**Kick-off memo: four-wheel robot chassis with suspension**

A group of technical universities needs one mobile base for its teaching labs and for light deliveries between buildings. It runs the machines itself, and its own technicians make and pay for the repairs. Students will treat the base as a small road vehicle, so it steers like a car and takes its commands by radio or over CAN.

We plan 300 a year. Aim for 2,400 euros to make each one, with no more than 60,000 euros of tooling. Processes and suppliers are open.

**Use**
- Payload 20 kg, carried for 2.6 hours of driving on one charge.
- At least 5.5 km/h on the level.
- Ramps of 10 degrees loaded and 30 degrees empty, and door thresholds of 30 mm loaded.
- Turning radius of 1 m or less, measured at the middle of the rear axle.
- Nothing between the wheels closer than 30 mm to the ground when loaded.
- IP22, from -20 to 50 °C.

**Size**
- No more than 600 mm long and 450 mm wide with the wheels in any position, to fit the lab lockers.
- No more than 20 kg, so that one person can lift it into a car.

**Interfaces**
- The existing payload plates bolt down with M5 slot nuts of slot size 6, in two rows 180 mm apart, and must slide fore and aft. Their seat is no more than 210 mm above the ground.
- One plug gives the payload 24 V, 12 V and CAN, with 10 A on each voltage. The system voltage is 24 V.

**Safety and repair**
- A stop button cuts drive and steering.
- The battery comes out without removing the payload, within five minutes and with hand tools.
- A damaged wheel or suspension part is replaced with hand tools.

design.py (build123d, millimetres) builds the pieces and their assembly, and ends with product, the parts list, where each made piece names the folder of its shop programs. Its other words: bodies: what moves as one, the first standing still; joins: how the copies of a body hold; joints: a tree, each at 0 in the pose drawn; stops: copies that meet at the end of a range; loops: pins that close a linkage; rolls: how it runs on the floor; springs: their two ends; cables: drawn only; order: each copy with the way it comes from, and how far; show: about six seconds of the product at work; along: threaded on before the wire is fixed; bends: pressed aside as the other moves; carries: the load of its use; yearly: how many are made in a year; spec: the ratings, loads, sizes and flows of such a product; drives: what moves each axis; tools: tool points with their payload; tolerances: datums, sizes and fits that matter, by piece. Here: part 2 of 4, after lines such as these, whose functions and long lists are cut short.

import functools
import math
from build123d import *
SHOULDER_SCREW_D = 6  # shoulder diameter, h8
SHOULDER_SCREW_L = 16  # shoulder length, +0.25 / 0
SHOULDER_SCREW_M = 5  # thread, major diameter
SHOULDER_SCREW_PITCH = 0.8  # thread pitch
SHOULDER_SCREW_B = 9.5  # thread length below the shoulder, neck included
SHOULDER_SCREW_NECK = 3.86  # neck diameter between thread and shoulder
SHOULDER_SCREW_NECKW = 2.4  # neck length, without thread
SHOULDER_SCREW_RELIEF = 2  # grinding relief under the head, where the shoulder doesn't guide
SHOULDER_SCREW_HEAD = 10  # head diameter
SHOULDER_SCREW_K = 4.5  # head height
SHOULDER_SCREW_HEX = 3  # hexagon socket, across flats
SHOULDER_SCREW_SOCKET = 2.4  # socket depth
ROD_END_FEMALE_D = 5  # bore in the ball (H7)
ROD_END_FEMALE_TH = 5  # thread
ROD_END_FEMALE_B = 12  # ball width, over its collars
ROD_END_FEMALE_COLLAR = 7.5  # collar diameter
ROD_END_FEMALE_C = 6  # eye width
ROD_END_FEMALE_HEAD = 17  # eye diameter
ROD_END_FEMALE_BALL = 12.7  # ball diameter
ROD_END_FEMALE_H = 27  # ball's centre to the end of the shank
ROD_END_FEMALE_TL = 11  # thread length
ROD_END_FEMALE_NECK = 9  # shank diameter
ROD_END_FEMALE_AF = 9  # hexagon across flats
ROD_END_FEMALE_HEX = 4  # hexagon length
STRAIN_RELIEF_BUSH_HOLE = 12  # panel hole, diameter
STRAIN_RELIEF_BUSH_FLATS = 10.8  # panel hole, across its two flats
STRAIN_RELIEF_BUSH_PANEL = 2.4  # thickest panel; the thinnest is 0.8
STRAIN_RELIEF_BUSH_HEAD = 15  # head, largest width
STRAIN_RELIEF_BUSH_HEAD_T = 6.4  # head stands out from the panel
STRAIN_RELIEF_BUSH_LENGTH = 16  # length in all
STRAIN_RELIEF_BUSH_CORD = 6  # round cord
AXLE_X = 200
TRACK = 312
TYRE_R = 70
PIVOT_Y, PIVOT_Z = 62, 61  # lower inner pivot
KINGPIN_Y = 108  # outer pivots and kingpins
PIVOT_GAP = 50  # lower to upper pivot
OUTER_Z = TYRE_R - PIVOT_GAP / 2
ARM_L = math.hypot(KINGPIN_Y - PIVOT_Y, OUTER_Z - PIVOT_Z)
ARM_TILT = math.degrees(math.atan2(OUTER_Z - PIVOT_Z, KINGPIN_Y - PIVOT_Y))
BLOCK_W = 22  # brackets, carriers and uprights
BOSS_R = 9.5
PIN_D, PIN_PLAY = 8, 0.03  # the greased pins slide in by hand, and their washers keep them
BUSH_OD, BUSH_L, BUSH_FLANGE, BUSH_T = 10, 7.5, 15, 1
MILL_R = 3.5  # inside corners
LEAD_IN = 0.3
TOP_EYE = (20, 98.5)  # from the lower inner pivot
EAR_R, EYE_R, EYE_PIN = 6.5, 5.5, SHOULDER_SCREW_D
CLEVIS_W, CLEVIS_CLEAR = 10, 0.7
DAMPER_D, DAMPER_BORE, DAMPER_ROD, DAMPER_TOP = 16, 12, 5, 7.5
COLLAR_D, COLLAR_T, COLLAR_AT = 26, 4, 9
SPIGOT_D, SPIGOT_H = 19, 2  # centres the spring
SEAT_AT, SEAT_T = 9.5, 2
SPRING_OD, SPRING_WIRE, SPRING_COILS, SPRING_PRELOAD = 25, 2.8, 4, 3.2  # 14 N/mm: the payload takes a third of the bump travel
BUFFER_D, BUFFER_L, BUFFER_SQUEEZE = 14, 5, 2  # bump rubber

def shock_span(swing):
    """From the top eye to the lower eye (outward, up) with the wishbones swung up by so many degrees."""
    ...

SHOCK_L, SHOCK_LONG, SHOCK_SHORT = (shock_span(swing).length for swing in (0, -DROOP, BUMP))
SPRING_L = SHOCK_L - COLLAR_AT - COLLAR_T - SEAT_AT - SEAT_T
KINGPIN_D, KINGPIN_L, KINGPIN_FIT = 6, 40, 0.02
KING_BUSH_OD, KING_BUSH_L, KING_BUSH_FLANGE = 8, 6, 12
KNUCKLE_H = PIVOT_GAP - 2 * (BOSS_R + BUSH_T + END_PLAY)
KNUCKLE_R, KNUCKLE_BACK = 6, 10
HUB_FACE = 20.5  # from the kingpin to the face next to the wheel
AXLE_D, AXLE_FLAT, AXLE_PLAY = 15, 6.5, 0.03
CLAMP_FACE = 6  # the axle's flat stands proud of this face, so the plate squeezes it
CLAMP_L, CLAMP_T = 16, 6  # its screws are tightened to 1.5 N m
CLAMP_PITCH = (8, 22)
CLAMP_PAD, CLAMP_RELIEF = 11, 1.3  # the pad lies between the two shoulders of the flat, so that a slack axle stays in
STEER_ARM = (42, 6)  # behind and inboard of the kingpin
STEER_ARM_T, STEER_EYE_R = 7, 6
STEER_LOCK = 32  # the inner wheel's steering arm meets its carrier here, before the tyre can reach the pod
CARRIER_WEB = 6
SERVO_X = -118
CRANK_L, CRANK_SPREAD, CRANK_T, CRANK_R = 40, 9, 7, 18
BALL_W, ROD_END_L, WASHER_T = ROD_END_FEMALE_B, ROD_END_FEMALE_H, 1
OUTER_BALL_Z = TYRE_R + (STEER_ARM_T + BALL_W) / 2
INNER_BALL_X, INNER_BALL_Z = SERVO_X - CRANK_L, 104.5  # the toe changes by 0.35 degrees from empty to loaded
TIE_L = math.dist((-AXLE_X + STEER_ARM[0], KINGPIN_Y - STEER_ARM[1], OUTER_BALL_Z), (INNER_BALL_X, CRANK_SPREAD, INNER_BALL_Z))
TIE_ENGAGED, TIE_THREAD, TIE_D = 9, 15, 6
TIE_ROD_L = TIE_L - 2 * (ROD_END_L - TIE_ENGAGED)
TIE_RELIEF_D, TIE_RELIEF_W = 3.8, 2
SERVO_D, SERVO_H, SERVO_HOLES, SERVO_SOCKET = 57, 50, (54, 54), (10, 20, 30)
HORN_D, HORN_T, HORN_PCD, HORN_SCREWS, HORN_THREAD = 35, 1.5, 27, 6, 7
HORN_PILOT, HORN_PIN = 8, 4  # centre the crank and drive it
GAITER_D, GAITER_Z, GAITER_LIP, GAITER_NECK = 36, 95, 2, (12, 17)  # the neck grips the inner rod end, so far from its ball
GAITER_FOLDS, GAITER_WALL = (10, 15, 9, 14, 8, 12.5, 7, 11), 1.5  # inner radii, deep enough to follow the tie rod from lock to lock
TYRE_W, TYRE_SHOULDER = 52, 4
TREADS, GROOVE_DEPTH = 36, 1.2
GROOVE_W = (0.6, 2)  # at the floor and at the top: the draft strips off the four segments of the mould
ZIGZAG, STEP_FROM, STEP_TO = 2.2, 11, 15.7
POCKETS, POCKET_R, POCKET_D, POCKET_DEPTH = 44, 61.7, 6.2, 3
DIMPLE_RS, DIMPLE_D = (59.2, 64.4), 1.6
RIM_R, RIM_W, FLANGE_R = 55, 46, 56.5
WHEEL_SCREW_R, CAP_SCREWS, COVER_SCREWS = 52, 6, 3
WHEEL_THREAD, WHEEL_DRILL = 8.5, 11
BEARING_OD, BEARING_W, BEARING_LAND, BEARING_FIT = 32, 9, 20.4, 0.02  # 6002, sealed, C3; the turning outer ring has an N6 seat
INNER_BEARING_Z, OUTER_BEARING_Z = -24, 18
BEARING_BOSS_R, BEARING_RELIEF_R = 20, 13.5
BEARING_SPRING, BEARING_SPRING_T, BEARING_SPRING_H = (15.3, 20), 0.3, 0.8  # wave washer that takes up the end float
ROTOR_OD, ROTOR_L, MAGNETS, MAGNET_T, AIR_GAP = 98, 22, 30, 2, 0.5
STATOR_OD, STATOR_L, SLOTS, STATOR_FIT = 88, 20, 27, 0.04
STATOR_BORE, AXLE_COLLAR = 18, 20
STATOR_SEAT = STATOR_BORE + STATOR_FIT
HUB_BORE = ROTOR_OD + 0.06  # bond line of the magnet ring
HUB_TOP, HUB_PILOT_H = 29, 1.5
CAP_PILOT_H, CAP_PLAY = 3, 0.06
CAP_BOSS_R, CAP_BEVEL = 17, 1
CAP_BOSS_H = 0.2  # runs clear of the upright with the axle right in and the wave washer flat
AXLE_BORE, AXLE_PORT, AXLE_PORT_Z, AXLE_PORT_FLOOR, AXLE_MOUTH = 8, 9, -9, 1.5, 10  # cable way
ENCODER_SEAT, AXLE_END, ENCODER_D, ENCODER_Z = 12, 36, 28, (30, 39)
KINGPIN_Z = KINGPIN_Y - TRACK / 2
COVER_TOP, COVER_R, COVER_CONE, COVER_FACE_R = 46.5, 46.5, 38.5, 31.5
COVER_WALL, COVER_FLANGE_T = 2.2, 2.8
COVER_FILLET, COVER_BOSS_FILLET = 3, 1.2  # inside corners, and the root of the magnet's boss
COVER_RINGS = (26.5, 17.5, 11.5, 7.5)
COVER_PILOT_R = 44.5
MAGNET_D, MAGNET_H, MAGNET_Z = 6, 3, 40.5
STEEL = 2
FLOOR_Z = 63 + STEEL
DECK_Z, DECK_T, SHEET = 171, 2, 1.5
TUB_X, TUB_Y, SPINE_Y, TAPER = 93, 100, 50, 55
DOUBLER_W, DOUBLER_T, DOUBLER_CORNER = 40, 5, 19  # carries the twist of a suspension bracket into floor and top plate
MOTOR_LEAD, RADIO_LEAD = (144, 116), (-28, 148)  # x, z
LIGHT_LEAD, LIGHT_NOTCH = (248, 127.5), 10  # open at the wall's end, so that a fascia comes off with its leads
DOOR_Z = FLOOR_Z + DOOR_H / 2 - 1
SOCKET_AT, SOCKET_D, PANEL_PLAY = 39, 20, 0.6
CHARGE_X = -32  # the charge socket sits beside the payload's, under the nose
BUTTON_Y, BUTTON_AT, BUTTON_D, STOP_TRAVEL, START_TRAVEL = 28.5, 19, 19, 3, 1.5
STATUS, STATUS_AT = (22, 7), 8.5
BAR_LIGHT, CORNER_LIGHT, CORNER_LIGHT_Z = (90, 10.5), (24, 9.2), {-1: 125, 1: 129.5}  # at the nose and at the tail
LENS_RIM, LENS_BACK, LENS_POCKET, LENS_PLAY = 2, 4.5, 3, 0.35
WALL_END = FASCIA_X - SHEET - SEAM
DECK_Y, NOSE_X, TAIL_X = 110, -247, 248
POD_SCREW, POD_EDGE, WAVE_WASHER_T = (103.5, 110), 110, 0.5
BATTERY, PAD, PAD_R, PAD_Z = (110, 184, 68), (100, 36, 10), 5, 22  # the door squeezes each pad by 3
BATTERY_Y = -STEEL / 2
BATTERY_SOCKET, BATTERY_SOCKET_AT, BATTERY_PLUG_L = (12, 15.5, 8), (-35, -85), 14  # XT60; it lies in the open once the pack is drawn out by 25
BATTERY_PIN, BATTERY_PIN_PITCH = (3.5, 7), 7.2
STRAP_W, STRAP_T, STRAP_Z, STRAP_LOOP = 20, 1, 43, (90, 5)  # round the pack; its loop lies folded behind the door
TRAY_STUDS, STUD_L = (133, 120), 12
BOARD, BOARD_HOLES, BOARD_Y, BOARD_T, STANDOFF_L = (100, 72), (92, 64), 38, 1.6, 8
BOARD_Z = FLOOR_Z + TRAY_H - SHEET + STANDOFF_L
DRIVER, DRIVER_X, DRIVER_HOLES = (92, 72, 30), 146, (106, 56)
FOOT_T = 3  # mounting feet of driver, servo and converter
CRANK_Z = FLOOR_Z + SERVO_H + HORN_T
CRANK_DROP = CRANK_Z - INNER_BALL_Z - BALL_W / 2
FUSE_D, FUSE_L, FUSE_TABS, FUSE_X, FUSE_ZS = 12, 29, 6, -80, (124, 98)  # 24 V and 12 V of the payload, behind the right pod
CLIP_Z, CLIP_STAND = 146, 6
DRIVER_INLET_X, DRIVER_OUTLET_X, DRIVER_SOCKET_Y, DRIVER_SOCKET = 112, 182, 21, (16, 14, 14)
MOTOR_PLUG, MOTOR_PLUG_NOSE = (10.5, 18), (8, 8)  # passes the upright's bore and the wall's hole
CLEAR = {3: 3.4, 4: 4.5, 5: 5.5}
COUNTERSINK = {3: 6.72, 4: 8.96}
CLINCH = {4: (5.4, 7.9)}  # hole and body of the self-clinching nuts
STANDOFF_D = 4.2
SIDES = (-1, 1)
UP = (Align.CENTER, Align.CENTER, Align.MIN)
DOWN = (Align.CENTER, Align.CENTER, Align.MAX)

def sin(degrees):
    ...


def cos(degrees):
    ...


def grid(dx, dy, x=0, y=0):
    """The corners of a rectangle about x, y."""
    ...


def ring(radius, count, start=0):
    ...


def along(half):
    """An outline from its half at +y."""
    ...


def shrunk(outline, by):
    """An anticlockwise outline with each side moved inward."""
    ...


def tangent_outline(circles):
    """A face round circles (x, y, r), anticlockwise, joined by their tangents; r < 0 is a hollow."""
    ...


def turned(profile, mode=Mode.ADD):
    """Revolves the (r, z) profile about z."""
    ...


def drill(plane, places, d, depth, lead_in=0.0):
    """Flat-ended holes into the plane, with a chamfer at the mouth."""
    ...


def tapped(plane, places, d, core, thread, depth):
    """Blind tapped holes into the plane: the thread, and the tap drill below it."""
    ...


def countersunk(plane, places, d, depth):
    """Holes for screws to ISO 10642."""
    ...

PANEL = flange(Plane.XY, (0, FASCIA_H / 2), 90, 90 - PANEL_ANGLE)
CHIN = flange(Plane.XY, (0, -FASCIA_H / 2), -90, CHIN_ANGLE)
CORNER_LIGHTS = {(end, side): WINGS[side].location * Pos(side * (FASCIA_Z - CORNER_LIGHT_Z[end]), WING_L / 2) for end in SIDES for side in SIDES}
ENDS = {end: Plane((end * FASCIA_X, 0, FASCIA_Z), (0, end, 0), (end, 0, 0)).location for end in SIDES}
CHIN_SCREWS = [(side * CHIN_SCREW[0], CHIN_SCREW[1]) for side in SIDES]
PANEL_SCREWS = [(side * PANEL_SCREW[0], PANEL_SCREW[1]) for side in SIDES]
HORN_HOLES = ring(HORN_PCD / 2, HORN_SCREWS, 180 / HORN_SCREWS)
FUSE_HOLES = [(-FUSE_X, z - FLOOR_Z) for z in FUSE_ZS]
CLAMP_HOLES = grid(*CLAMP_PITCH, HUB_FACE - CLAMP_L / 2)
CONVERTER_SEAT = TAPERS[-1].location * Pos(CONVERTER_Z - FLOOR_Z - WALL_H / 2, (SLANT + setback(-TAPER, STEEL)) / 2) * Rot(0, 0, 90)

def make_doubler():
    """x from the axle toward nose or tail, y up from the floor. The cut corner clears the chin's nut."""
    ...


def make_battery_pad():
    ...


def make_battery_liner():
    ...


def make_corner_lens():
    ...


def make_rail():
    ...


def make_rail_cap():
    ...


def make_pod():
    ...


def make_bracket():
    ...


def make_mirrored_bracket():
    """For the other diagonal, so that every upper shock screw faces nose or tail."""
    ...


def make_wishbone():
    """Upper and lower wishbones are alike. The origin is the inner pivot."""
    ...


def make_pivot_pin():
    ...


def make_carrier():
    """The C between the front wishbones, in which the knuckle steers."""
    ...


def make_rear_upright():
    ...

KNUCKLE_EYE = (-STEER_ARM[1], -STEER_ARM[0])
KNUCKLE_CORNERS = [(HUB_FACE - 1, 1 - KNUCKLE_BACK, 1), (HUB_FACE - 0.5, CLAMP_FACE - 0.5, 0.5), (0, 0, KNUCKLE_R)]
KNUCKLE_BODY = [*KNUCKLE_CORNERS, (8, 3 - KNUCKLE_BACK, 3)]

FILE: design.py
# The lock stop: a shoulder of the arm, between a hollow and a nose, that lies flat on the side of the carrier's web
KNUCKLE_STOP = [(*tuple(Vector(x, -BLOCK_W / 2 - r).rotate(Axis.Z, STEER_LOCK))[:2], r) for x, r in ((1 - BOSS_R, -MILL_R), (-BOSS_R - CARRIER_WEB, 3))]
KNUCKLE_ARM = [*KNUCKLE_CORNERS, *KNUCKLE_STOP, (*KNUCKLE_EYE, STEER_EYE_R)]


def make_knuckle():
    """x outward, y toward the nose, z along the kingpin. Turned over, it fits the other side."""
    with BuildPart() as knuckle:
        extrude(tangent_outline(KNUCKLE_BODY), KNUCKLE_H / 2, both=True)
        extrude(tangent_outline(KNUCKLE_ARM), STEER_ARM_T / 2, both=True)
        drill(Plane.XY.offset(KNUCKLE_H / 2), [(0, 0)], KINGPIN_D - KINGPIN_FIT, KNUCKLE_H, LEAD_IN)
        drill(Plane.XY.offset(STEER_ARM_T / 2), [KNUCKLE_EYE], 5, STEER_ARM_T)
        drill(Plane((HUB_FACE, 0, 0), z_dir=(1, 0, 0)), [(0, 0)], AXLE_D + AXLE_PLAY, CLAMP_L, LEAD_IN)
        drill(Plane((0, CLAMP_FACE, 0), (1, 0, 0), (0, 1, 0)), CLAMP_HOLES, 4, CLAMP_FACE + KNUCKLE_BACK)
    return knuckle.part


def make_axle_clamp():
    with BuildPart() as clamp:
        with BuildSketch():
            RectangleRounded(CLAMP_L, KNUCKLE_H, 2)
        extrude(amount=CLAMP_T)
        with Locations(*grid(CLAMP_L, 0)):
            Box(CLAMP_L - CLAMP_PAD, KNUCKLE_H, CLAMP_RELIEF, align=UP, mode=Mode.SUBTRACT)
        drill(Plane.XY.offset(CLAMP_T), grid(*CLAMP_PITCH), CLEAR[4], CLAMP_T)
    return clamp.part


def make_spring():
    with BuildPart() as spring:
        turned([(SPRING_OD / 2 - SPRING_WIRE, 0), (SPRING_OD / 2, 0), (SPRING_OD / 2, SPRING_L), (SPRING_OD / 2 - SPRING_WIRE, SPRING_L)])
    return spring.part


def make_collar():
    """Knurled, and tapped M16 x 1; sets the spring's preload."""
    with BuildPart() as collar:
        turned([(DAMPER_D / 2, 0), (COLLAR_D / 2 - LEAD_IN, 0), (COLLAR_D / 2, LEAD_IN), (COLLAR_D / 2, COLLAR_T), (SPIGOT_D / 2, COLLAR_T),
                (SPIGOT_D / 2, COLLAR_T + SPIGOT_H - LEAD_IN), (SPIGOT_D / 2 - LEAD_IN, COLLAR_T + SPIGOT_H), (DAMPER_D / 2, COLLAR_T + SPIGOT_H)])
    return collar.part


# ---------------------------------------------------------------- steering
CRANK_EYES = grid(0, 2 * CRANK_SPREAD, CRANK_L)
CRANK_OUTLINE = [(0, 0, CRANK_R), *[(x, y, STEER_EYE_R) for x, y in CRANK_EYES]]
CRANK_STEP = SERVO_D / 2 + 3


def make_crank():
    """Its tip reaches down beside the servo to the rod ends."""
    with BuildPart() as crank:
        extrude(Pos(0, 0, -CRANK_DROP) * tangent_outline(CRANK_OUTLINE), CRANK_DROP + CRANK_T)
        with Locations((CRANK_STEP, 0)):
            Box(CRANK_STEP + CRANK_R, 2 * CRANK_R, CRANK_DROP, align=(Align.MAX, Align.CENTER, Align.MAX), mode=Mode.SUBTRACT)
        under = Plane((0, 0, 0), (1, 0, 0), (0, 0, -1))
        drill(under, [(0, 0)], HORN_PILOT, CRANK_T, LEAD_IN)
        drill(under, [(HORN_PCD / 2, 0)], HORN_PIN, CRANK_T, LEAD_IN)
        drill(under, HORN_HOLES, CLEAR[3], CRANK_T)
        drill(under.offset(CRANK_DROP), CRANK_EYES, 5, CRANK_DROP + CRANK_T)
    return crank.part


def make_tie_rod():
    shoulder = TIE_ROD_L / 2 - TIE_THREAD - TIE_RELIEF_W
    half = [(0, TIE_ROD_L / 2), (1.9, TIE_ROD_L / 2), (2.5, TIE_ROD_L / 2 - 0.6), (2.5, shoulder + TIE_RELIEF_W),
            (TIE_RELIEF_D / 2, shoulder + TIE_RELIEF_W), (TIE_RELIEF_D / 2, shoulder), (TIE_D / 2, shoulder)]
    with BuildPart() as rod:
        turned(along(half))
    return rod.part


# ---------------------------------------------------------------- wheels
def tread_block():
    """One block of the tread: half a honeycomb cell at the crown, stepping sideways toward the shoulder."""
    pitch, edge = 2 * math.pi * TYRE_R / TREADS, TYRE_W / 2
    cell = [(0, ZIGZAG), (0.5, -ZIGZAG), (1, ZIGZAG), (1, STEP_FROM), (0.5, STEP_TO), (0.5, edge + 2), (-0.5, edge + 2), (-0.5, STEP_TO), (0, STEP_FROM)]
    with BuildPart() as block:
        with BuildSketch(Plane.XZ):
            with BuildLine():
                crown = ThreePointArc((TYRE_R - 0.6, 3.5 - edge), (TYRE_R, 0), (TYRE_R - 0.6, edge - 3.5))
                Polyline(crown @ 1, (TYRE_R - 2.4, edge - 0.7), (TYRE_R - 4, edge - 0.7), (TYRE_R - 4, 0.7 - edge), (TYRE_R - 2.4, 0.7 - edge), crown @ 0)
            make_face()
        revolve(axis=Axis.Z)
        outline = [((s - 0.25) * pitch, z) for s, z in cell]
        levels = ((TYRE_SHOULDER + 2, GROOVE_W[0]), (GROOVE_DEPTH + 0.3, GROOVE_W[0]), (-0.1, GROOVE_W[1]))
        loft([Plane((depth - TYRE_R, 0, 0), (0, -1, 0), (-1, 0, 0)) * Face(Wire.make_polygon(shrunk(outline, width / 2))) for depth, width in levels], ruled=True, mode=Mode.INTERSECT)
    return block.part


@functools.cache
def make_tyre():
    edge, block = TYRE_W / 2, tread_block()
    with BuildPart() as tyre:
        turned(along([(RIM_R + 0.03, RIM_W / 2), (FLANGE_R + 0.6, RIM_W / 2), (FLANGE_R + 0.6, edge), (TYRE_R - TYRE_SHOULDER, edge), (TYRE_R - GROOVE_DEPTH, edge - TYRE_SHOULDER)]))
        faces = [Plane((0, 0, way * edge), z_dir=(0, 0, way)) for way in SIDES]
        with Locations(*faces), PolarLocations(POCKET_R, POCKETS):
            Cone(POCKET_D / 2 - 0.3, POCKET_D / 2, POCKET_DEPTH, align=DOWN, mode=Mode.SUBTRACT)
        with Locations(*faces), Locations(*[place for r in DIMPLE_RS for place in ring(r, POCKETS, 180 / POCKETS)]):
            Cylinder(DIMPLE_D / 2, 1, align=DOWN, mode=Mode.SUBTRACT)
        with PolarLocations(0, TREADS):
            add([block, block.rotate(Axis.X, 180)])
    return tyre.part


def hub_bore():
    seat, lip_z = (BEARING_OD - BEARING_FIT) / 2, OUTER_BEARING_Z + BEARING_W
    return [(HUB_BORE / 2 + 0.5, -RIM_W / 2), (HUB_BORE / 2, 0.5 - RIM_W / 2), (HUB_BORE / 2, ROTOR_L / 2), (HUB_BORE / 2 - 2, ROTOR_L / 2), (HUB_BORE / 2 - 2, OUTER_BEARING_Z),
            (seat + 0.5, OUTER_BEARING_Z), (seat, OUTER_BEARING_Z + 0.5), (seat, lip_z), (BEARING_RELIEF_R, lip_z), (BEARING_RELIEF_R, HUB_TOP)]


def hub_skin():
    pilot, step = COVER_PILOT_R - 0.2, RIM_W / 2 + HUB_PILOT_H
    return [(BEARING_BOSS_R - 0.5, HUB_TOP), (BEARING_BOSS_R, HUB_TOP - 0.5), (BEARING_BOSS_R, step), (pilot - 0.5, step), (pilot, step - 0.5), (pilot, RIM_W / 2),
            (RIM_R - 0.5, RIM_W / 2), (RIM_R, RIM_W / 2 - 0.5), (RIM_R, 0.5 - RIM_W / 2), (RIM_R - 0.5, -RIM_W / 2)]


def make_hub():
    with BuildPart() as hub:
        turned(hub_bore() + hub_skin())
        tapped(Plane.XY.offset(RIM_W / 2), ring(WHEEL_SCREW_R, COVER_SCREWS, 30), 3, 2.5, WHEEL_THREAD, WHEEL_DRILL)
        tapped(Plane((0, 0, -RIM_W / 2), (1, 0, 0), (0, 0, -1)), ring(WHEEL_SCREW_R, CAP_SCREWS), 3, 2.5, WHEEL_THREAD, WHEEL_DRILL)
    return hub.part


def cap_bore():
    seat, top = (BEARING_OD - BEARING_FIT) / 2, INNER_BEARING_Z + BEARING_W
    return [(seat + 0.5, top), (seat, top - 0.5), (seat, INNER_BEARING_Z), (BEARING_RELIEF_R, INNER_BEARING_Z), (BEARING_RELIEF_R, INNER_BEARING_Z - 0.6),
            (AXLE_D / 2 + 0.5, INNER_BEARING_Z - 0.6), (AXLE_D / 2 + 0.5, -TYRE_W / 2 - CAP_BOSS_H)]


def cap_face():
    """The side toward the frame, from its boss to the bevel of its rim."""
    back = -TYRE_W / 2
    return [(CAP_BOSS_R - CAP_BOSS_H, back - CAP_BOSS_H), (CAP_BOSS_R, back), (FLANGE_R - CAP_BEVEL, back), (FLANGE_R, back + CAP_BEVEL)]


def cap_skin():
    pilot, step, top = (HUB_BORE - CAP_PLAY) / 2, CAP_PILOT_H - RIM_W / 2, INNER_BEARING_Z + BEARING_W
    return [(FLANGE_R, -RIM_W / 2), (pilot, -RIM_W / 2), (pilot, step - 0.5), (pilot - 0.5, step),
            (BEARING_BOSS_R, step), (BEARING_BOSS_R, top - 0.5), (BEARING_BOSS_R - 0.5, top)]


def make_end_cap():
    with BuildPart() as cap:
        turned(cap_bore() + cap_face() + cap_skin())
        countersunk(Plane((0, 0, -TYRE_W / 2), (1, 0, 0), (0, 0, -1)), ring(WHEEL_SCREW_R, CAP_SCREWS), 3, (TYRE_W - RIM_W) / 2)
    return cap.part


def cover_skin():
    """From the rim over the cone to the middle of the face, with its rings."""
    foot, (a, b, c, d) = RIM_W / 2 + COVER_FLANGE_T, COVER_RINGS
    return [(FLANGE_R, RIM_W / 2), (FLANGE_R - 0.1, foot - 0.4), (FLANGE_R - 0.5, foot), (COVER_R + 1.5, foot), (COVER_R + 0.4, foot + 1.1), (COVER_R, COVER_CONE), (COVER_FACE_R, COVER_TOP),
            (a, COVER_TOP), (a - 0.3, COVER_TOP - 0.6), (b + 0.3, COVER_TOP - 0.6), (b, COVER_TOP), (c, COVER_TOP), (c - 1, COVER_TOP - 1), (d + 1, COVER_TOP - 1), (d, COVER_TOP), (0, COVER_TOP)]


def cover_room():
    """The room in a cover, from the magnet's seat out to the pilot."""
    roof, seat = MAGNET_Z + MAGNET_H, MAGNET_D / 2 + 0.05
    root, corners = (seat + 1.4, roof), [(COVER_FACE_R, roof), (COVER_R - COVER_WALL - 0.2, COVER_CONE - 1.5)]
    with BuildPart() as room:
        with BuildSketch(Plane.XZ) as section:
            Polygon((0, RIM_W / 2), (0, roof), (seat, roof), (seat, MAGNET_Z + 0.5), (seat + 1.3, MAGNET_Z + 0.5), root, *corners, (COVER_PILOT_R, RIM_W / 2), align=None)
            fillet([section.vertices().sort_by_distance(corner)[0] for corner in corners], COVER_FILLET)
            fillet(section.vertices().sort_by_distance(root)[0], COVER_BOSS_FILLET)
        revolve(axis=Axis.Z)
    return room.part


def make_wheel_cover():
    with BuildPart() as cover:
        turned(cover_skin() + [(0, RIM_W / 2)])
        add(cover_room(), mode=Mode.SUBTRACT)
        countersunk(Plane.XY.offset(RIM_W / 2 + COVER_FLANGE_T), ring(WHEEL_SCREW_R, COVER_SCREWS, 30), 3, COVER_FLANGE_T)
    return cover.part


CLAMP_Z = KINGPIN_Z + HUB_FACE - CLAMP_L / 2
FLAT_Z = tuple(CLAMP_Z + way * (CLAMP_PAD / 2 + 0.15) for way in SIDES)
COLLAR_Z = OUTER_BEARING_Z - BEARING_SPRING_H


def axle_skin(start, driven):
    """The inner bearing and the outer one's wave washer stop on the shoulders of the middle; the driven axle also seats the stator and the encoder."""
    r, inner, outer = AXLE_D / 2, INNER_BEARING_Z + BEARING_W, OUTER_BEARING_Z + BEARING_W + 1
    shank = [(r - 0.5, start), (r, start + 0.5), (r, inner)]
    if not driven:
        return shank + [(AXLE_COLLAR / 2, inner), (AXLE_COLLAR / 2, COLLAR_Z), (r, COLLAR_Z), (r, outer - 0.5), (r - 0.5, outer)]
    seat, nose = STATOR_SEAT / 2, ENCODER_SEAT / 2
    return shank + [(seat - 0.5, inner), (seat, inner + 0.5), (seat, STATOR_L / 2), (AXLE_COLLAR / 2, STATOR_L / 2), (AXLE_COLLAR / 2, COLLAR_Z), (r, COLLAR_Z),
                    (r, outer - 0.5), (r - 0.5, outer), (nose, outer), (nose, AXLE_END - 0.5), (nose - 0.5, AXLE_END)]


MOTOR_AXLE = axle_skin(KINGPIN_Z - BOSS_R, True)
STUB_AXLE = axle_skin(KINGPIN_Z + HUB_FACE - CLAMP_L + 0.5, False)
PORT = Plane((STATOR_SEAT / 2, 0, AXLE_PORT_Z), (0, 0, 1), (1, 0, 0))


def axle_flat():
    with Locations((AXLE_FLAT, 0, FLAT_Z[0])):
        Box(AXLE_D, AXLE_D, FLAT_Z[1] - FLAT_Z[0], align=(Align.MIN, Align.CENTER, Align.MIN), mode=Mode.SUBTRACT)


def make_motor_axle():
    with BuildPart() as axle:
        start = MOTOR_AXLE[0][1]
        turned([(AXLE_BORE / 2, start + AXLE_MOUTH + 0.2), (AXLE_PORT / 2, start + AXLE_MOUTH), (AXLE_PORT / 2, start), *MOTOR_AXLE, (AXLE_BORE / 2, AXLE_END)])
        axle_flat()
        drill(PORT, [(0, 0)], AXLE_PORT, STATOR_SEAT / 2 - AXLE_PORT_FLOOR)
    return axle.part


def make_stub_axle():
    with BuildPart() as axle:
        turned([(0, STUB_AXLE[0][1]), *STUB_AXLE, (0, STUB_AXLE[-1][1])])
        axle_flat()
    return axle.part


# ---------------------------------------------------------------- boards
def make_main_board():
    with BuildPart() as board:
        with BuildSketch():
            RectangleRounded(*BOARD, 3)
        extrude(amount=BOARD_T)
        drill(Plane.XY.offset(BOARD_T), grid(*BOARD_HOLES), 3.2, BOARD_T)
    return board.part


def make_power_board():
    return make_main_board()


def make_controller_board():
    return make_main_board()


def make_light_board(size):
    with BuildPart() as board:
        with BuildSketch():
            SlotOverall(size[0] + 2 * LENS_RIM, size[1] + 2 * LENS_RIM)
        extrude(amount=BOARD_T)
    return board.part


def make_bar_light_board():
    return make_light_board(BAR_LIGHT)


def make_corner_light_board():
    return make_light_board(CORNER_LIGHT)


# ---------------------------------------------------------------- bought parts
def hexagon(z, flats, height, mode=Mode.ADD):
    extrude(Plane.XY.offset(z) * Face(Wire.make_polygon(ring(flats / 2 / cos(30), 6))), height, mode=mode)


def make_cap_screw(d, length):
    """ISO 4762."""
    head, key = {3: (5.5, 2.5), 4: (7, 3), 5: (8.5, 4)}[d]
    with BuildPart() as screw:
        turned([(0, -length), (d / 2, -length), (d / 2, 0), (head / 2, 0), (head / 2, 0.9 * d), (head / 2 - 0.1 * d, d), (0, d)])
        hexagon(0.45 * d, key, d, Mode.SUBTRACT)
    return screw.part


def make_button_screw(d, length):
    """ISO 7380."""
    head, key = {3: (5.7, 2), 4: (7.6, 2.5)}[d]
    with BuildPart() as screw:
        turned([(0, -length), (d / 2, -length), (d / 2, 0), (head / 2, 0), (head / 2, 0.08 * d), (0.38 * head, 0.36 * d), (0.21 * head, 0.55 * d), (0, 0.55 * d)])
        hexagon(0.2 * d, key, d, Mode.SUBTRACT)
    return screw.part


def make_countersunk_screw(d, length):
    """ISO 10642."""
    head, key = COUNTERSINK[d], {3: 2, 4: 2.5}[d]
    with BuildPart() as screw:
        turned([(0, -length), (d / 2, -length), (d / 2, (d - head) / 2), (head / 2, 0), (0, 0)])
        hexagon(-0.43 * d, key, d, Mode.SUBTRACT)
    return screw.part


def make_tapping_screw():
    with BuildPart() as screw:
        turned([(0, -9.5), (0.3, -9.5), (1.45, -7.2), (1.45, 0), (2.75, 0), (2.75, 1.4), (1.8, 2.4), (0, 2.4)])
    return screw.part


def make_shoulder_screw():
    with BuildPart() as screw:
        with Locations((0, 0, SHOULDER_SCREW_L + SHOULDER_SCREW_K)):
            Cylinder(SHOULDER_SCREW_HEAD / 2, SHOULDER_SCREW_K, align=DOWN)
        chamfer(screw.edges().group_by(Axis.Z)[-1], 0.04 * SHOULDER_SCREW_HEAD)
        with BuildSketch(Plane.XY.offset(SHOULDER_SCREW_L + SHOULDER_SCREW_K)):
            RegularPolygon(SHOULDER_SCREW_HEX / 2, 6, major_radius=False)
        extrude(amount=-SHOULDER_SCREW_SOCKET, mode=Mode.SUBTRACT)
        with Locations((0, 0, SHOULDER_SCREW_L)):
            Cylinder(0.47 * SHOULDER_SCREW_D, SHOULDER_SCREW_RELIEF, align=DOWN)
        with Locations((0, 0, SHOULDER_SCREW_L - SHOULDER_SCREW_RELIEF)):
            Cylinder(SHOULDER_SCREW_D / 2, SHOULDER_SCREW_L - SHOULDER_SCREW_RELIEF, align=DOWN)  # the ground shoulder
        chamfer(screw.edges().group_by(Axis.Z)[0], 0.03 * SHOULDER_SCREW_D)
        Cylinder(SHOULDER_SCREW_NECK / 2, SHOULDER_SCREW_NECKW, align=DOWN)
        with Locations((0, 0, -SHOULDER_SCREW_NECKW)):
            Cylinder(SHOULDER_SCREW_M / 2, SHOULDER_SCREW_B - SHOULDER_SCREW_NECKW, align=DOWN)  # the thread, at its major diameter
        chamfer(screw.edges().group_by(Axis.Z)[0], 0.6 * SHOULDER_SCREW_PITCH)
    return screw.part


def make_tube(bore, outside, length):
    with BuildPart() as tube:
        turned([(bore / 2, 0), (outside / 2, 0), (outside / 2, length), (bore / 2, length)])
    return tube.part


def make_pin(d, length):
    with BuildPart() as pin:
        Cylinder(d / 2, length, align=UP)
        chamfer(pin.edges().filter_by(GeomType.CIRCLE), 0.2)
    return pin.part


def make_nut(d, flats, height):
    with BuildPart() as nut:
        hexagon(0, flats, height)
        Cylinder(d / 2, height, align=UP, mode=Mode.SUBTRACT)
    return nut.part


def make_lock_nut():
    """ISO 10511 M4."""
    with BuildPart() as nut:
        add(make_nut(4, 7, 3.2))
        turned([(2, 3.2), (3.3, 3.2), (2.8, 5), (2, 5)])
    return nut.part


def make_clinch_nut(d):
    shank, body = CLINCH[d]
    with BuildPart() as nut:
        turned([(d / 2, -0.9), (shank / 2, -0.9), (shank / 2, 0), (body / 2, 0), (body / 2, 2), (d / 2, 2)])
    return nut.part


def make_bush(bore, outside, length, rim):
    """Flanged plain bush as it is when pressed in, with its running play."""
    r = bore / 2 + 0.025
    with BuildPart() as bush:
        turned([(r, BUSH_T - length), (outside / 2 - 0.4, BUSH_T - length), (outside / 2, BUSH_T - length + 0.7), (outside / 2, 0), (rim / 2, 0), (rim / 2, BUSH_T), (r, BUSH_T)])
    return bush.part


def make_cable_bush():
    r = AXLE_PORT / 2
    with BuildPart() as bush:
        turned([(r - 0.6, -3.5), (r, -3.5), (r, 0), (r + 0.75, 0), (r + 0.75, 0.8), (r - 0.3, 0.8), (r - 0.6, 0.5)])
    return bush.part


def make_axle_seal():
    """Moulded on the motor lead and bonded into the axle, whose bore is potted behind it."""
    r, cord = AXLE_PORT / 2 - 0.03, STRAIN_RELIEF_BUSH_CORD / 2
    with BuildPart() as seal:
        turned([(cord, 0.5 - AXLE_MOUTH), (r - 0.5, 0.5 - AXLE_MOUTH), (r, 1 - AXLE_MOUTH), (r, 0), (r + 2, 0), (r + 2, 1), (r, 1.8), (cord, 1.8)])
    return seal.part


def make_notch_grommet():
    """Slides with a light's lead into the notch at a wall's end, which opens toward x."""
    length = WALL_END - LIGHT_LEAD[0]
    with BuildPart() as grommet:
        for width, z, t in ((LIGHT_NOTCH + 3, 0.8, 0.8), (LIGHT_NOTCH, 0, STEEL), (LIGHT_NOTCH + 3, -STEEL, 0.8)):
            with BuildSketch(Plane.XY.offset(z)):
                Circle(width / 2)
                Rectangle(length, width, align=(Align.MIN, Align.CENTER))
                Circle(1.75, mode=Mode.SUBTRACT)
            extrude(amount=-t)
    return grommet.part


def make_gaiter():
    """As it sits, bent up to the inner rod end. The origin is the middle of the wall's hole, z runs outward and y up."""
    r, flange_t, reach = GAITER_D / 2, 1.5, KINGPIN_Y - STEER_ARM[1] - CRANK_SPREAD
    neck = [(CRANK_SPREAD + reach * s / TIE_L - SPINE_Y, INNER_BALL_Z + (OUTER_BALL_Z - INNER_BALL_Z) * s / TIE_L - GAITER_Z) for s in GAITER_NECK[::-1]]
    root, bore = -STEEL - flange_t, r - flange_t
    folds = [bore, *GAITER_FOLDS]
    rings = [(root + (neck[0][0] - root) * k / len(folds), neck[0][1] * k / len(folds), fold) for k, fold in enumerate(folds)] + [(z, y, ROD_END_FEMALE_NECK / 2) for z, y in neck]
    with BuildPart() as gaiter:
        for wall, mode in ((GAITER_WALL, Mode.ADD), (0, Mode.SUBTRACT)):
            loft([Face(Wire.make_circle(fold + wall, Plane((0, y, z)))) for z, y, fold in rings], ruled=True, mode=mode)
        turned([(bore, root), (r + 1, root), (r + GAITER_LIP, -STEEL), (r, -STEEL), (r, 0), (r + GAITER_LIP, 0), (r + GAITER_LIP, flange_t), (bore, flange_t)])
    return gaiter.part


def make_wave_washer():
    """Three waves, at its working height."""
    wave = (BEARING_SPRING_H - BEARING_SPRING_T) / 2
    rims = [Edge.make_spline([(d / 2 * cos(a), d / 2 * sin(a), wave + wave * cos(3 * a)) for a in range(0, 360, 10)], periodic=True) for d in BEARING_SPRING]
    with BuildPart() as washer:
        extrude(Face.make_surface_from_curves(*rims), amount=BEARING_SPRING_T, dir=(0, 0, 1))
    return washer.part


def make_strain_relief():
    """Two hinged halves that grip the lead and snap into a hole with two flats."""
    r, tail = STRAIN_RELIEF_BUSH_HOLE / 2, STRAIN_RELIEF_BUSH_LENGTH - STRAIN_RELIEF_BUSH_HEAD_T
    with BuildPart() as bushing:
        Cylinder(r - 0.1, STRAIN_RELIEF_BUSH_PANEL + 0.1, align=DOWN)
        with Locations((0, 0, -tail)):
            Cone(r - 0.9, r + 0.5, tail - STRAIN_RELIEF_BUSH_PANEL - 0.1, align=UP)  # snaps behind the panel
        Box(4 * r, STRAIN_RELIEF_BUSH_FLATS - 0.2, 2 * STRAIN_RELIEF_BUSH_LENGTH, mode=Mode.INTERSECT)
        with BuildSketch():
            Circle(STRAIN_RELIEF_BUSH_HEAD / 2)
            Rectangle(STRAIN_RELIEF_BUSH_HEAD, STRAIN_RELIEF_BUSH_FLATS + 2.4, mode=Mode.INTERSECT)
        extrude(amount=STRAIN_RELIEF_BUSH_HEAD_T)
        fillet(bushing.faces().sort_by(Axis.Z)[-1].edges(), 0.8)
        Cylinder(STRAIN_RELIEF_BUSH_CORD / 2, 2 * STRAIN_RELIEF_BUSH_LENGTH, mode=Mode.SUBTRACT)
        Box(4 * r, 0.3, tail, align=DOWN, mode=Mode.SUBTRACT)  # split between the halves
        Box(2 * r + 4, 0.3, STRAIN_RELIEF_BUSH_HEAD_T, align=(Align.MAX, Align.CENTER, Align.MIN), mode=Mode.SUBTRACT)  # the other side of the head is the hinge
    return bushing.part


def make_cable_clip():
    """Self-adhesive; the lead runs along x."""
    with BuildPart() as clip:
        Box(16, 16, 2, align=UP)
        with BuildSketch(Plane.YZ):
            with Locations((0, CLIP_STAND)):
                Circle(4.7)
                Circle(3.5, mode=Mode.SUBTRACT)
                Rectangle(1.5, 5, align=(Align.CENTER, Align.MIN), mode=Mode.SUBTRACT)
        extrude(amount=4, both=True)
    return clip.part


def damper_eye(neck_d, neck_l):
    """An eye on the y axis, with a neck along z."""
    Cylinder(EYE_R, CLEVIS_W - 0.4, rotation=(90, 0, 0))
    Cylinder(neck_d / 2, neck_l, align=UP)
    Cylinder(EYE_PIN / 2 + 0.03, CLEVIS_W, rotation=(90, 0, 0), mode=Mode.SUBTRACT)

DAMPER_END = SHOCK_SHORT - SEAT_AT - SEAT_T - (BUFFER_L - BUFFER_SQUEEZE)  # it squeezes the bump rubber on the spring seat
DAMPER_GLAND, PISTON_T = 3.5, 4


def make_damper_body():
    """The origin is the top eye; z runs toward the lower eye."""
    with BuildPart() as body:
        damper_eye(8, DAMPER_TOP + 1)
        turned([(0, DAMPER_TOP), (DAMPER_D / 2, DAMPER_TOP), (DAMPER_D / 2, DAMPER_END), (DAMPER_ROD / 2 + 0.03, DAMPER_END), (DAMPER_ROD / 2 + 0.03, DAMPER_END - DAMPER_GLAND),
                (DAMPER_BORE / 2, DAMPER_END - DAMPER_GLAND), (DAMPER_BORE / 2, DAMPER_TOP + 1.5), (0, DAMPER_TOP + 1.5)])
    return body.part


def make_damper_rod():
    """The origin is the lower eye. The piston stops on the gland in droop."""
    seat, piston = SEAT_AT + SEAT_T, SHOCK_LONG - DAMPER_END + DAMPER_GLAND
    with BuildPart() as rod:
        damper_eye(7, SEAT_AT + 1)
        turned([(0, SEAT_AT), (COLLAR_D / 2, SEAT_AT), (COLLAR_D / 2, seat), (SPIGOT_D / 2, seat), (SPIGOT_D / 2, seat + SPIGOT_H), (DAMPER_D / 2 + 0.5, seat + SPIGOT_H), (DAMPER_D / 2 + 0.5, seat),
                (DAMPER_ROD / 2, seat), (DAMPER_ROD / 2, piston), (DAMPER_BORE / 2 - 0.03, piston), (DAMPER_BORE / 2 - 0.03, piston + PISTON_T), (0, piston + PISTON_T)])
    return rod.part


def make_rod_end_female_body():
    with BuildPart() as body:
        with Locations(Location((0, 0, 0), (90, 0, 0))):
            Cylinder(ROD_END_FEMALE_HEAD / 2, ROD_END_FEMALE_C)
        fillet(body.edges().filter_by(GeomType.CIRCLE), ROD_END_FEMALE_C * 0.15)
        with Locations((0, 0, -ROD_END_FEMALE_H)):
            Cylinder(ROD_END_FEMALE_NECK / 2, ROD_END_FEMALE_H - ROD_END_FEMALE_BALL / 4 - ROD_END_FEMALE_HEAD / 4, align=UP)
        with BuildSketch(Plane.XY.offset(-ROD_END_FEMALE_H)):
            RegularPolygon(ROD_END_FEMALE_AF / 2, 6, major_radius=False)
        extrude(amount=ROD_END_FEMALE_HEX)
        with Locations((0, 0, -ROD_END_FEMALE_H)):
            Cylinder(ROD_END_FEMALE_TH / 2, ROD_END_FEMALE_TL, align=UP, mode=Mode.SUBTRACT)  # tapped
        with Locations(Location((0, ROD_END_FEMALE_C / 2, 0), (90, 0, 0)), Location((0, -ROD_END_FEMALE_C / 2, 0), (90, 0, 0))):
            Cylinder(ROD_END_FEMALE_BALL * 0.35 + ROD_END_FEMALE_HEAD * 0.15, ROD_END_FEMALE_C * 0.1, mode=Mode.SUBTRACT)  # the race lies a little below the eye's faces
        Sphere(ROD_END_FEMALE_BALL / 2 + 0.03, mode=Mode.SUBTRACT)
    return body.part


def make_rod_end_female_ball():
    with BuildPart() as ball:
        Sphere(ROD_END_FEMALE_BALL / 2)
        with Locations(Location((0, 0, 0), (90, 0, 0))):
            Cylinder(ROD_END_FEMALE_COLLAR / 2, ROD_END_FEMALE_B)
            Cylinder(ROD_END_FEMALE_D / 2, 2 * ROD_END_FEMALE_BALL, mode=Mode.SUBTRACT)
    return ball.part


HORN_DEPTH = HORN_THREAD + 1


def make_servo():
    """Motor, planetary gears and driver in one case on a square foot, with its socket for supply and CAN."""
    with BuildPart() as case:
        with BuildSketch():
            RectangleRounded(SERVO_HOLES[0] + 10, SERVO_HOLES[1] + 10, 5)
        extrude(amount=FOOT_T)
        Cylinder(SERVO_D / 2, SERVO_H, align=UP)
        chamfer(case.edges().group_by(Axis.Z)[-1], 1)
        with Locations(((SERVO_D + SERVO_SOCKET[0]) / 2 - 1, 0)):
            Box(SERVO_SOCKET[0] + 2, *SERVO_SOCKET[1:], align=UP)
        drill(Plane.XY.offset(FOOT_T), grid(*SERVO_HOLES), CLEAR[4], FOOT_T)
        drill(Plane.XY.offset(SERVO_H), [(0, 0)], HORN_D + 0.06, HORN_DEPTH - HORN_T + 0.05)
    return case.part


def make_servo_output():
    with BuildPart() as output:
        Cylinder(HORN_D / 2, HORN_DEPTH, align=DOWN)
        for x, d in ((0, HORN_PILOT), (HORN_PCD / 2, HORN_PIN)):
            with Locations((x, 0)):
                Cylinder(d / 2 - 0.015, 5, align=UP)
        drill(Plane.XY, HORN_HOLES, 3, HORN_THREAD)
    return output.part


def make_stator():
    """Laminations and coils on a steel spider."""
    r, half = STATOR_OD / 2, STATOR_L / 2
    with BuildPart() as stator:
        with BuildSketch():
            Circle(r)
            with PolarLocations(r, SLOTS, 180 / SLOTS):
                Rectangle(2 * (r - 29), 1.6, mode=Mode.SUBTRACT)
            Circle(24, mode=Mode.SUBTRACT)
        extrude(amount=half, both=True)
        with PolarLocations(r - 8.5, SLOTS):
            Box(12, 5, STATOR_L + 9)
        bore = STATOR_BORE / 2
        turned([(bore, -2), (13, -2), (13, 3), (25, 3), (25, 6), (13, 6), (13, half), (bore, half)])
    return stator.part


def make_rotor():
    """Steel ring with its magnets."""
    inner = STATOR_OD / 2 + AIR_GAP
    with BuildPart() as rotor:
        with BuildSketch():
            Circle(ROTOR_OD / 2)
            Circle(inner, mode=Mode.SUBTRACT)
            with PolarLocations(inner, MAGNETS):
                Rectangle(2 * MAGNET_T, 1, mode=Mode.SUBTRACT)
        extrude(amount=ROTOR_L / 2, both=True)
    return rotor.part


def make_encoder():
    low, high = ENCODER_Z
    with BuildPart() as encoder:
        turned([(ENCODER_SEAT / 2 + 0.02, low), (ENCODER_D / 2, low), (ENCODER_D / 2, high), (0, high), (0, AXLE_END), (ENCODER_SEAT / 2 + 0.02, AXLE_END)])
    return encoder.part


def make_case(size, holes=None):
    """A closed unit; with holes, it stands on a foot and has cooling fins."""
    length, width, height = size
    with BuildPart() as case:
        with BuildSketch():
            RectangleRounded(length, width, 3)
        extrude(amount=height)
        if holes:
            with BuildSketch():
                RectangleRounded(max(length, holes[0] + 9), max(width, holes[1] + 9), 3)
            extrude(amount=FOOT_T)
            drill(Plane.XY.offset(FOOT_T), grid(*holes), CLEAR[4], FOOT_T)
            with Locations((0, 0, height)), GridLocations(0, 6, 1, 5):
                Box(length, 3, 3, align=DOWN, mode=Mode.SUBTRACT)
    return case.part


def make_driver():
    """With its sockets for the motors, the supply and the CAN bus."""
    with BuildPart() as driver:
        add(make_case(DRIVER, DRIVER_HOLES))
        with Locations(*[(x - DRIVER_X, side * DRIVER_SOCKET_Y, DRIVER[2]) for x in (DRIVER_INLET_X, DRIVER_OUTLET_X) for side in SIDES]):
            Box(*DRIVER_SOCKET, align=UP)
        drill(Plane.XY.offset(DRIVER[2] + DRIVER_SOCKET[2]), grid(0, 2 * DRIVER_SOCKET_Y, DRIVER_OUTLET_X - DRIVER_X), MOTOR_PLUG_NOSE[0], MOTOR_PLUG_NOSE[1] + 0.5)
    return driver.part


def make_motor_plug():
    (d, length), (nose_d, nose_l) = MOTOR_PLUG, MOTOR_PLUG_NOSE
    with BuildPart() as plug:
        turned([(0, -nose_l), (nose_d / 2 - 0.5, -nose_l), (nose_d / 2, 0.5 - nose_l), (nose_d / 2, 0), (d / 2, 0), (d / 2, length - 5), (d / 2 - 1.5, length), (0, length)])
    return plug.part


BATTERY_MOUTH = Plane((BATTERY_SOCKET_AT[0], BATTERY_SOCKET_AT[1] - BATTERY_Y, BATTERY[2] + BATTERY_SOCKET[2] / 2), (0, 1, 0), (1, 0, 0))


def make_battery():
    with BuildPart() as battery:
        add(make_case(BATTERY))
        with Locations(BATTERY_MOUTH):
            Box(*BATTERY_SOCKET[1:], BATTERY_SOCKET[0], align=DOWN)
        drill(BATTERY_MOUTH, grid(BATTERY_PIN_PITCH, 0), BATTERY_PIN[0], BATTERY_PIN[1] + 0.5)
    return battery.part


def make_battery_plug():
    with BuildPart() as plug:
        with BuildSketch():
            RectangleRounded(BATTERY_SOCKET[1], BATTERY_SOCKET[2] - 0.4, 2)
        extrude(amount=BATTERY_PLUG_L)
        with Locations(*grid(BATTERY_PIN_PITCH, 0)):
            Cylinder(BATTERY_PIN[0] / 2, BATTERY_PIN[1], align=DOWN)
    return plug.part


def make_battery_strap():
    """A band round the pack, with the loop sewn to its door end."""
    (length, width, _), (span, stand) = BATTERY, STRAP_LOOP
    with BuildPart() as strap:
        with BuildSketch():
            RectangleRounded(length + 2 * STRAP_T, width + 2 * STRAP_T, 3 + STRAP_T)
            with Locations((0, -width / 2 - (stand + STRAP_T) / 2)):
                RectangleRounded(span, stand + STRAP_T, 2.5)
                RectangleRounded(span - 2 * STRAP_T, stand - STRAP_T, 2.5 - STRAP_T, mode=Mode.SUBTRACT)
            RectangleRounded(length, width, 3, mode=Mode.SUBTRACT)
        extrude(amount=STRAP_W)
    return strap.part


def make_fuse_holder():
    """With its cap on; the fuse comes out with the cap."""
    r = FUSE_D / 2
    with BuildPart() as holder:
        turned([(0, 5 - FUSE_L), (r - 1, 5 - FUSE_L), (r - 1, -9), (r, -9), (r, 0), (r + 1.5, 0), (r + 1.5, 3), (r, 3), (r, 11), (r - 1, 12), (0, 12)])
        with Locations((0, 0, -FUSE_L)), GridLocations(FUSE_TABS, 0, 2, 1):
            Box(0.8, 4.8, 5, align=UP)  # tabs
    return holder.part


SOCKET_BACK = [(0, -13), (7, -13), (7, -9), (SOCKET_D / 2, -9), (SOCKET_D / 2, 0)]
SOCKET_FLANGE, SOCKET_FLANGE_T = 30, 2.5


def make_payload_socket():
    with BuildPart() as socket:
        turned(SOCKET_BACK + [(SOCKET_FLANGE / 2, 0), (SOCKET_FLANGE / 2 - 0.5, 1.5), (10, 1.5), (10, 7), (0, 7)])
        with BuildSketch(Plane.XY.offset(0.2)):  # lug for the dust cap's cord
            with Locations((15, 0)):
                SlotOverall(9, 7)
        extrude(amount=4)
        turned([(10, 1.5), (12.6, 1.5), (12.6, 5), (10, 5)], Mode.SUBTRACT)
        drill(Plane.XY.offset(4.2), [(16, 0)], 3.5, 2.7)
    return socket.part


def make_payload_plug():
    with BuildPart() as plug:
        turned([(10, 2), (12, 2), (12, 7), (9.3, 10), (9, 10), (9, 22), (9.3, 22), (9.3, 26), (7.8, 26.5), (7.8, 35), (7, 36), (5.5, 36), (5.5, 28), (0, 28), (0, 7), (10, 7)])
        with Locations(*[(0, side * 9, 31) for side in SIDES]):
            Box(12, 4, 5, mode=Mode.SUBTRACT)  # spanner flats of the gland nut
    return plug.part


def socket_body():
    turned(SOCKET_BACK + [(0, 0)])
    corner = SOCKET_FLANGE / 2 - 3
    extrude(tangent_outline([(x * corner, y * corner, 3) for x, y in ((1, 1), (-1, 1), (-1, -1), (1, -1))]), SOCKET_FLANGE_T)


def make_charge_socket():
    """With a sprung lid, hinged at the top (-y)."""
    with BuildPart() as socket:
        socket_body()
        turned([(0, 0), (11.5, 0), (11.5, 7), (13, 7), (13, 9.5), (11, 11), (0, 11)])
        with Locations((0, -14, 0)):
            Box(18, 7, 7.5, align=UP)
        with Locations((0, -11, 9)):
            Cylinder(2.5, 10, rotation=(0, 90, 0))
        with Locations((0, 2, 10.5)):
            Box(7, 26, 2, align=UP)
    return socket.part


def make_service_socket():
    """With its rubber cap on."""
    with BuildPart() as socket:
        socket_body()
        turned([(0, 0), (10.5, 0), (10.5, 6), (12, 6), (12, 15), (14.5, 15), (14.5, 17), (0, 17)])
        with BuildSketch(Plane.XY.offset(15)):
            with Locations((0, 15)):
                SlotOverall(10, 6, rotation=90)
        extrude(amount=2)
    return socket.part


def make_button_body(collar_d, collar_h, plunger_d):
    r = BUTTON_D / 2
    with BuildPart() as body:
        turned([(0, -26), (8.5, -26), (8.5, -12), (r, -12), (r, 0), (collar_d / 2, 0), (collar_d / 2, collar_h - 1), (collar_d / 2 - 1.2, collar_h),
                (plunger_d / 2 + 0.1, collar_h), (plunger_d / 2 + 0.1, -8), (0, -8)])
        with Locations((0, 0, -26)), GridLocations(8, 8, 2, 2):
            Box(2.8, 0.8, 5, align=DOWN)  # solder tabs
    return body.part


def make_stop_head():
    with BuildPart() as head:
        turned([(0, STOP_TRAVEL - 8), (7, STOP_TRAVEL - 8), (7, 3 + STOP_TRAVEL), (14.5, 3 + STOP_TRAVEL), (14.5, 13), (12.5, 15), (0, 15.5)])
        with PolarLocations(14.8, 18):
            Cylinder(0.8, 16, align=UP, mode=Mode.SUBTRACT)  # grip for twisting it free
    return head.part


def make_start_cap():
    with BuildPart() as cap:
        turned([(0, START_TRAVEL - 8), (7.7, START_TRAVEL - 8), (7.7, 3), (5.5, 3), (5.5, 2.6), (4.7, 2.6), (4.7, 3), (0, 3)])
    return cap.part


def make_status_light():
    with BuildPart() as light:
        with BuildSketch():
            SlotOverall(STATUS[0] - 2 * LENS_PLAY, STATUS[1] - 2 * LENS_PLAY)
        extrude(amount=SHEET)
        with BuildSketch():
            SlotOverall(STATUS[0] + 3, STATUS[1] + 3)
        extrude(amount=-5)
    return light.part


# ---------------------------------------------------------------- places
CORNERS = {"front left": (-1, -1), "front right": (-1, 1), "rear left": (1, -1), "rear right": (1, 1)}
FLIP = Rot(180, 0, 0)


def corner_plane(corner, y, z):
    """x outward, y up, z along the pivots."""
    end, side = CORNERS[corner]
    return Plane((end * AXLE_X, side * y, z), (0, side, 0), (side, 0, 0)).location


def facing(origin, way, x_dir=None):
    return Plane(origin, x_dir, way).location if x_dir else Plane(origin, z_dir=way).location


def spot(place, x=0.0, y=0.0, z=0.0):
    return [round(v, 4) for v in (place * Pos(x, y, z)).position]


def heading(place, x=0.0, y=0.0, z=0.0):
    return [round(v, 6) for v in (place * Pos(x, y, z)).position - place.position]


FRONT, REAR = list(CORNERS)[:2], list(CORNERS)[2:]
INNER = {c: corner_plane(c, PIVOT_Y, PIVOT_Z) for c in CORNERS}
OUTER = {c: corner_plane(c, KINGPIN_Y, OUTER_Z) for c in CORNERS}
ARMS = [INNER[c] * Pos(0, level) * Rot(0, 0, ARM_TILT) for c in CORNERS for level in (0, PIVOT_GAP)]
PINS = [arm * Pos(x, 0) for arm in ARMS for x in (0, ARM_L)]
PIN_ENDS = [pin * turn for pin in PINS for turn in (Rot(0, 0, 0), FLIP)]
SHOCKS = {c: INNER[c] * facing((*TOP_EYE, 0), shock_span(0), shock_span(0).rotate(Axis.Z, 90)) for c in CORNERS}
KNUCKLES = {c: facing((-AXLE_X, CORNERS[c][1] * KINGPIN_Y, TYRE_R), (0, 0, CORNERS[c][1]), (0, CORNERS[c][1], 0)) for c in FRONT}
CLAMP_WAY = {c: -1 if c in FRONT else CORNERS[c][1] for c in CORNERS}
WHEELS = {c: facing((end * AXLE_X, side * TRACK / 2, TYRE_R), (0, side, 0), (CLAMP_WAY[c], 0, 0)) for c, (end, side) in CORNERS.items()}
CLAMPS = {c: WHEELS[c] * facing((AXLE_FLAT, 0, CLAMP_Z), (1, 0, 0), (0, 0, 1)) for c in CORNERS}
BEARINGS = [WHEELS[c] * Pos(0, 0, z) for c in CORNERS for z in (INNER_BEARING_Z, OUTER_BEARING_Z)]
BALLS = [Vector(*p) for side in SIDES for p in ((-AXLE_X + STEER_ARM[0], side * (KINGPIN_Y - STEER_ARM[1]), OUTER_BALL_Z), (INNER_BALL_X, side * CRANK_SPREAD, INNER_BALL_Z))]
ROD_ENDS = [facing(BALLS[k], BALLS[k ^ 1] - BALLS[k], (BALLS[k ^ 1] - BALLS[k]).cross(Vector(1, 0, 0))) for k in range(4)]
BALL_BOLTS = [Pos(ball) * (FLIP if k % 2 else Rot(0, 0, 0)) for k, ball in enumerate(BALLS)]
WALLS = {side: facing((0, side * TUB_Y, FLOOR_Z), (0, side, 0), (-side, 0, 0)) for side in SIDES}
PODS = {side: facing((0, side * DECK_Y, 0), (0, side, 0), (-side, 0, 0)) for side in SIDES}
DOOR = WALLS[-1] * Pos(0, DOOR_Z - FLOOR_Z, STEEL)
DOUBLERS = [facing((end * AXLE_X, side * (SPINE_Y - STEEL - DOUBLER_T / 2), FLOOR_Z), (0, -end, 0), (end, 0, 0)) * Pos(0, 0, DOUBLER_T / 2) for end, side in CORNERS.values()]
CRANK = Pos(SERVO_X, 0, CRANK_Z) * Rot(0, 0, 180)
PACK = Pos(0, BATTERY_Y, FLOOR_Z)
FUSES = [WALLS[1] * Pos(x, y) for x, y in FUSE_HOLES]
LIGHTS = [ENDS[end] * CORNER_LIGHTS[end, side] * Pos(0, 0, -SHEET) for end in SIDES for side in SIDES]
BAR = ENDS[-1] * Pos(0, 0, -SHEET)
LIGHT_BOARD = Pos(0, 0, -LENS_BACK - BOARD_T)
SOCKETS = [ENDS[end] * CHIN.location * Pos(x, SOCKET_AT) for end, x in ((-1, 0), (-1, CHARGE_X), (1, 0))]  # payload, charger, service
START, STOP = (ENDS[1] * PANEL.location * Pos(side * BUTTON_Y, BUTTON_AT) for side in SIDES)
STATUS_LIGHT = ENDS[1] * PANEL.location * Pos(0, STATUS_AT, -SHEET)
BEHIND_FASCIA, BEHIND_DECK, BEHIND_FRAME = (Pos(0, 0, -t) * FLIP for t in (SHEET, DECK_T, STEEL))
POWER, CONTROLLER = (Pos(0, side * BOARD_Y, BOARD_Z) for side in SIDES)
RELIEFS = [facing((MOTOR_LEAD[0], side * SPINE_Y, MOTOR_LEAD[1]), (0, side, 0), (1, 0, 0)) for side in SIDES]
CLIPS = [facing((end * AXLE_X, side * (SPINE_Y - STEEL - DOUBLER_T), CLIP_Z), (0, -side, 0), (1, 0, 0)) for end, side in CORNERS.values()]
CONVERTER_FOOT = WALLS[-1] * CONVERTER_SEAT * BEHIND_FRAME
DRIVER_TOP = FLOOR_Z + DRIVER[2] + DRIVER_SOCKET[2]

if __name__ == "__main__":
    bracket, mirrored_bracket, wishbone, pivot_pin = make_bracket(), make_mirrored_bracket(), make_wishbone(), make_pivot_pin()
    carrier, upright, knuckle, clamp = make_carrier(), make_rear_upright(), make_knuckle(), make_axle_clamp()
    hub, end_cap, cover, tyre, stub_axle, motor_axle = make_hub(), make_end_cap(), make_wheel_cover(), make_tyre(), make_stub_axle(), make_motor_axle()
    rail, rail_cap, pod, pad, corner_lens, corner_board = make_rail(), make_rail_cap(), make_pod(), make_battery_pad(), make_corner_lens(), make_corner_light_board()
    damper_body, damper_rod, spring, collar, shoulder_screw = make_damper_body(), make_damper_rod(), make_spring(), make_collar(), make_shoulder_screw()
    tie_rod, rod_end, ball, stator, rotor, encoder = make_tie_rod(), make_rod_end_female_body(), make_rod_end_female_ball(), make_stator(), make_rotor(), make_encoder()
    m5x10, m5x16, m5x20, m4x16, m3x12 = make_cap_screw(5, 10), make_cap_screw(5, 16), make_cap_screw(5, 20), make_cap_screw(4, 16), make_cap_screw(3, 12)
    m4x6, m4x8, m3x6, tapping_screw = make_button_screw(4, 6), make_button_screw(4, 8), make_button_screw(3, 6), make_tapping_screw()
    wheel_screw, rail_screw = make_countersunk_screw(3, 10), make_countersunk_screw(4, 12)
    doubler, liner, gaiter, grommet, axle_seal, motor_plug = make_doubler(), make_battery_liner(), make_gaiter(), make_notch_grommet(), make_axle_seal(), make_motor_plug()
    buffer, bearing_spring, fuse_holder, fuse_nut = make_tube(DAMPER_ROD, BUFFER_D, BUFFER_L), make_wave_washer(), make_fuse_holder(), make_nut(FUSE_D, 15, 2.5)
    bush, king_bush = make_bush(PIN_D, BUSH_OD, BUSH_L, BUSH_FLANGE), make_bush(KINGPIN_D, KING_BUSH_OD, KING_BUSH_L, KING_BUSH_FLANGE)
    large_washer, jam_nut, clinch_m4 = make_tube(5.3, 15, WASHER_T), make_nut(5, 8, 2.5), make_clinch_nut(4)
    inner_ring, outer_ring = make_tube(AXLE_D, BEARING_LAND, BEARING_W), make_tube(BEARING_LAND + 0.1, BEARING_OD, BEARING_W)
    kingpin, magnet, standoff = make_pin(KINGPIN_D, KINGPIN_L), make_pin(MAGNET_D, MAGNET_H), make_tube(3, STANDOFF_D, STANDOFF_L)
    socket_nut, button_nut, cable_bush, wave_washer = make_nut(SOCKET_D, 24, 3.5), make_nut(BUTTON_D, 22, 3), make_cable_bush(), make_tube(4.3, 9, WAVE_WASHER_T)
    stud, lock_nut, strain_relief, clip = make_pin(4, STUD_L), make_lock_nut(), make_strain_relief(), make_cable_clip()
    chin_screws, panel_screws = ([ENDS[end] * flat.location * Pos(x, y) for end in SIDES for x, y in places] for flat, places in ((CHIN, CHIN_SCREWS), (PANEL, PANEL_SCREWS)))
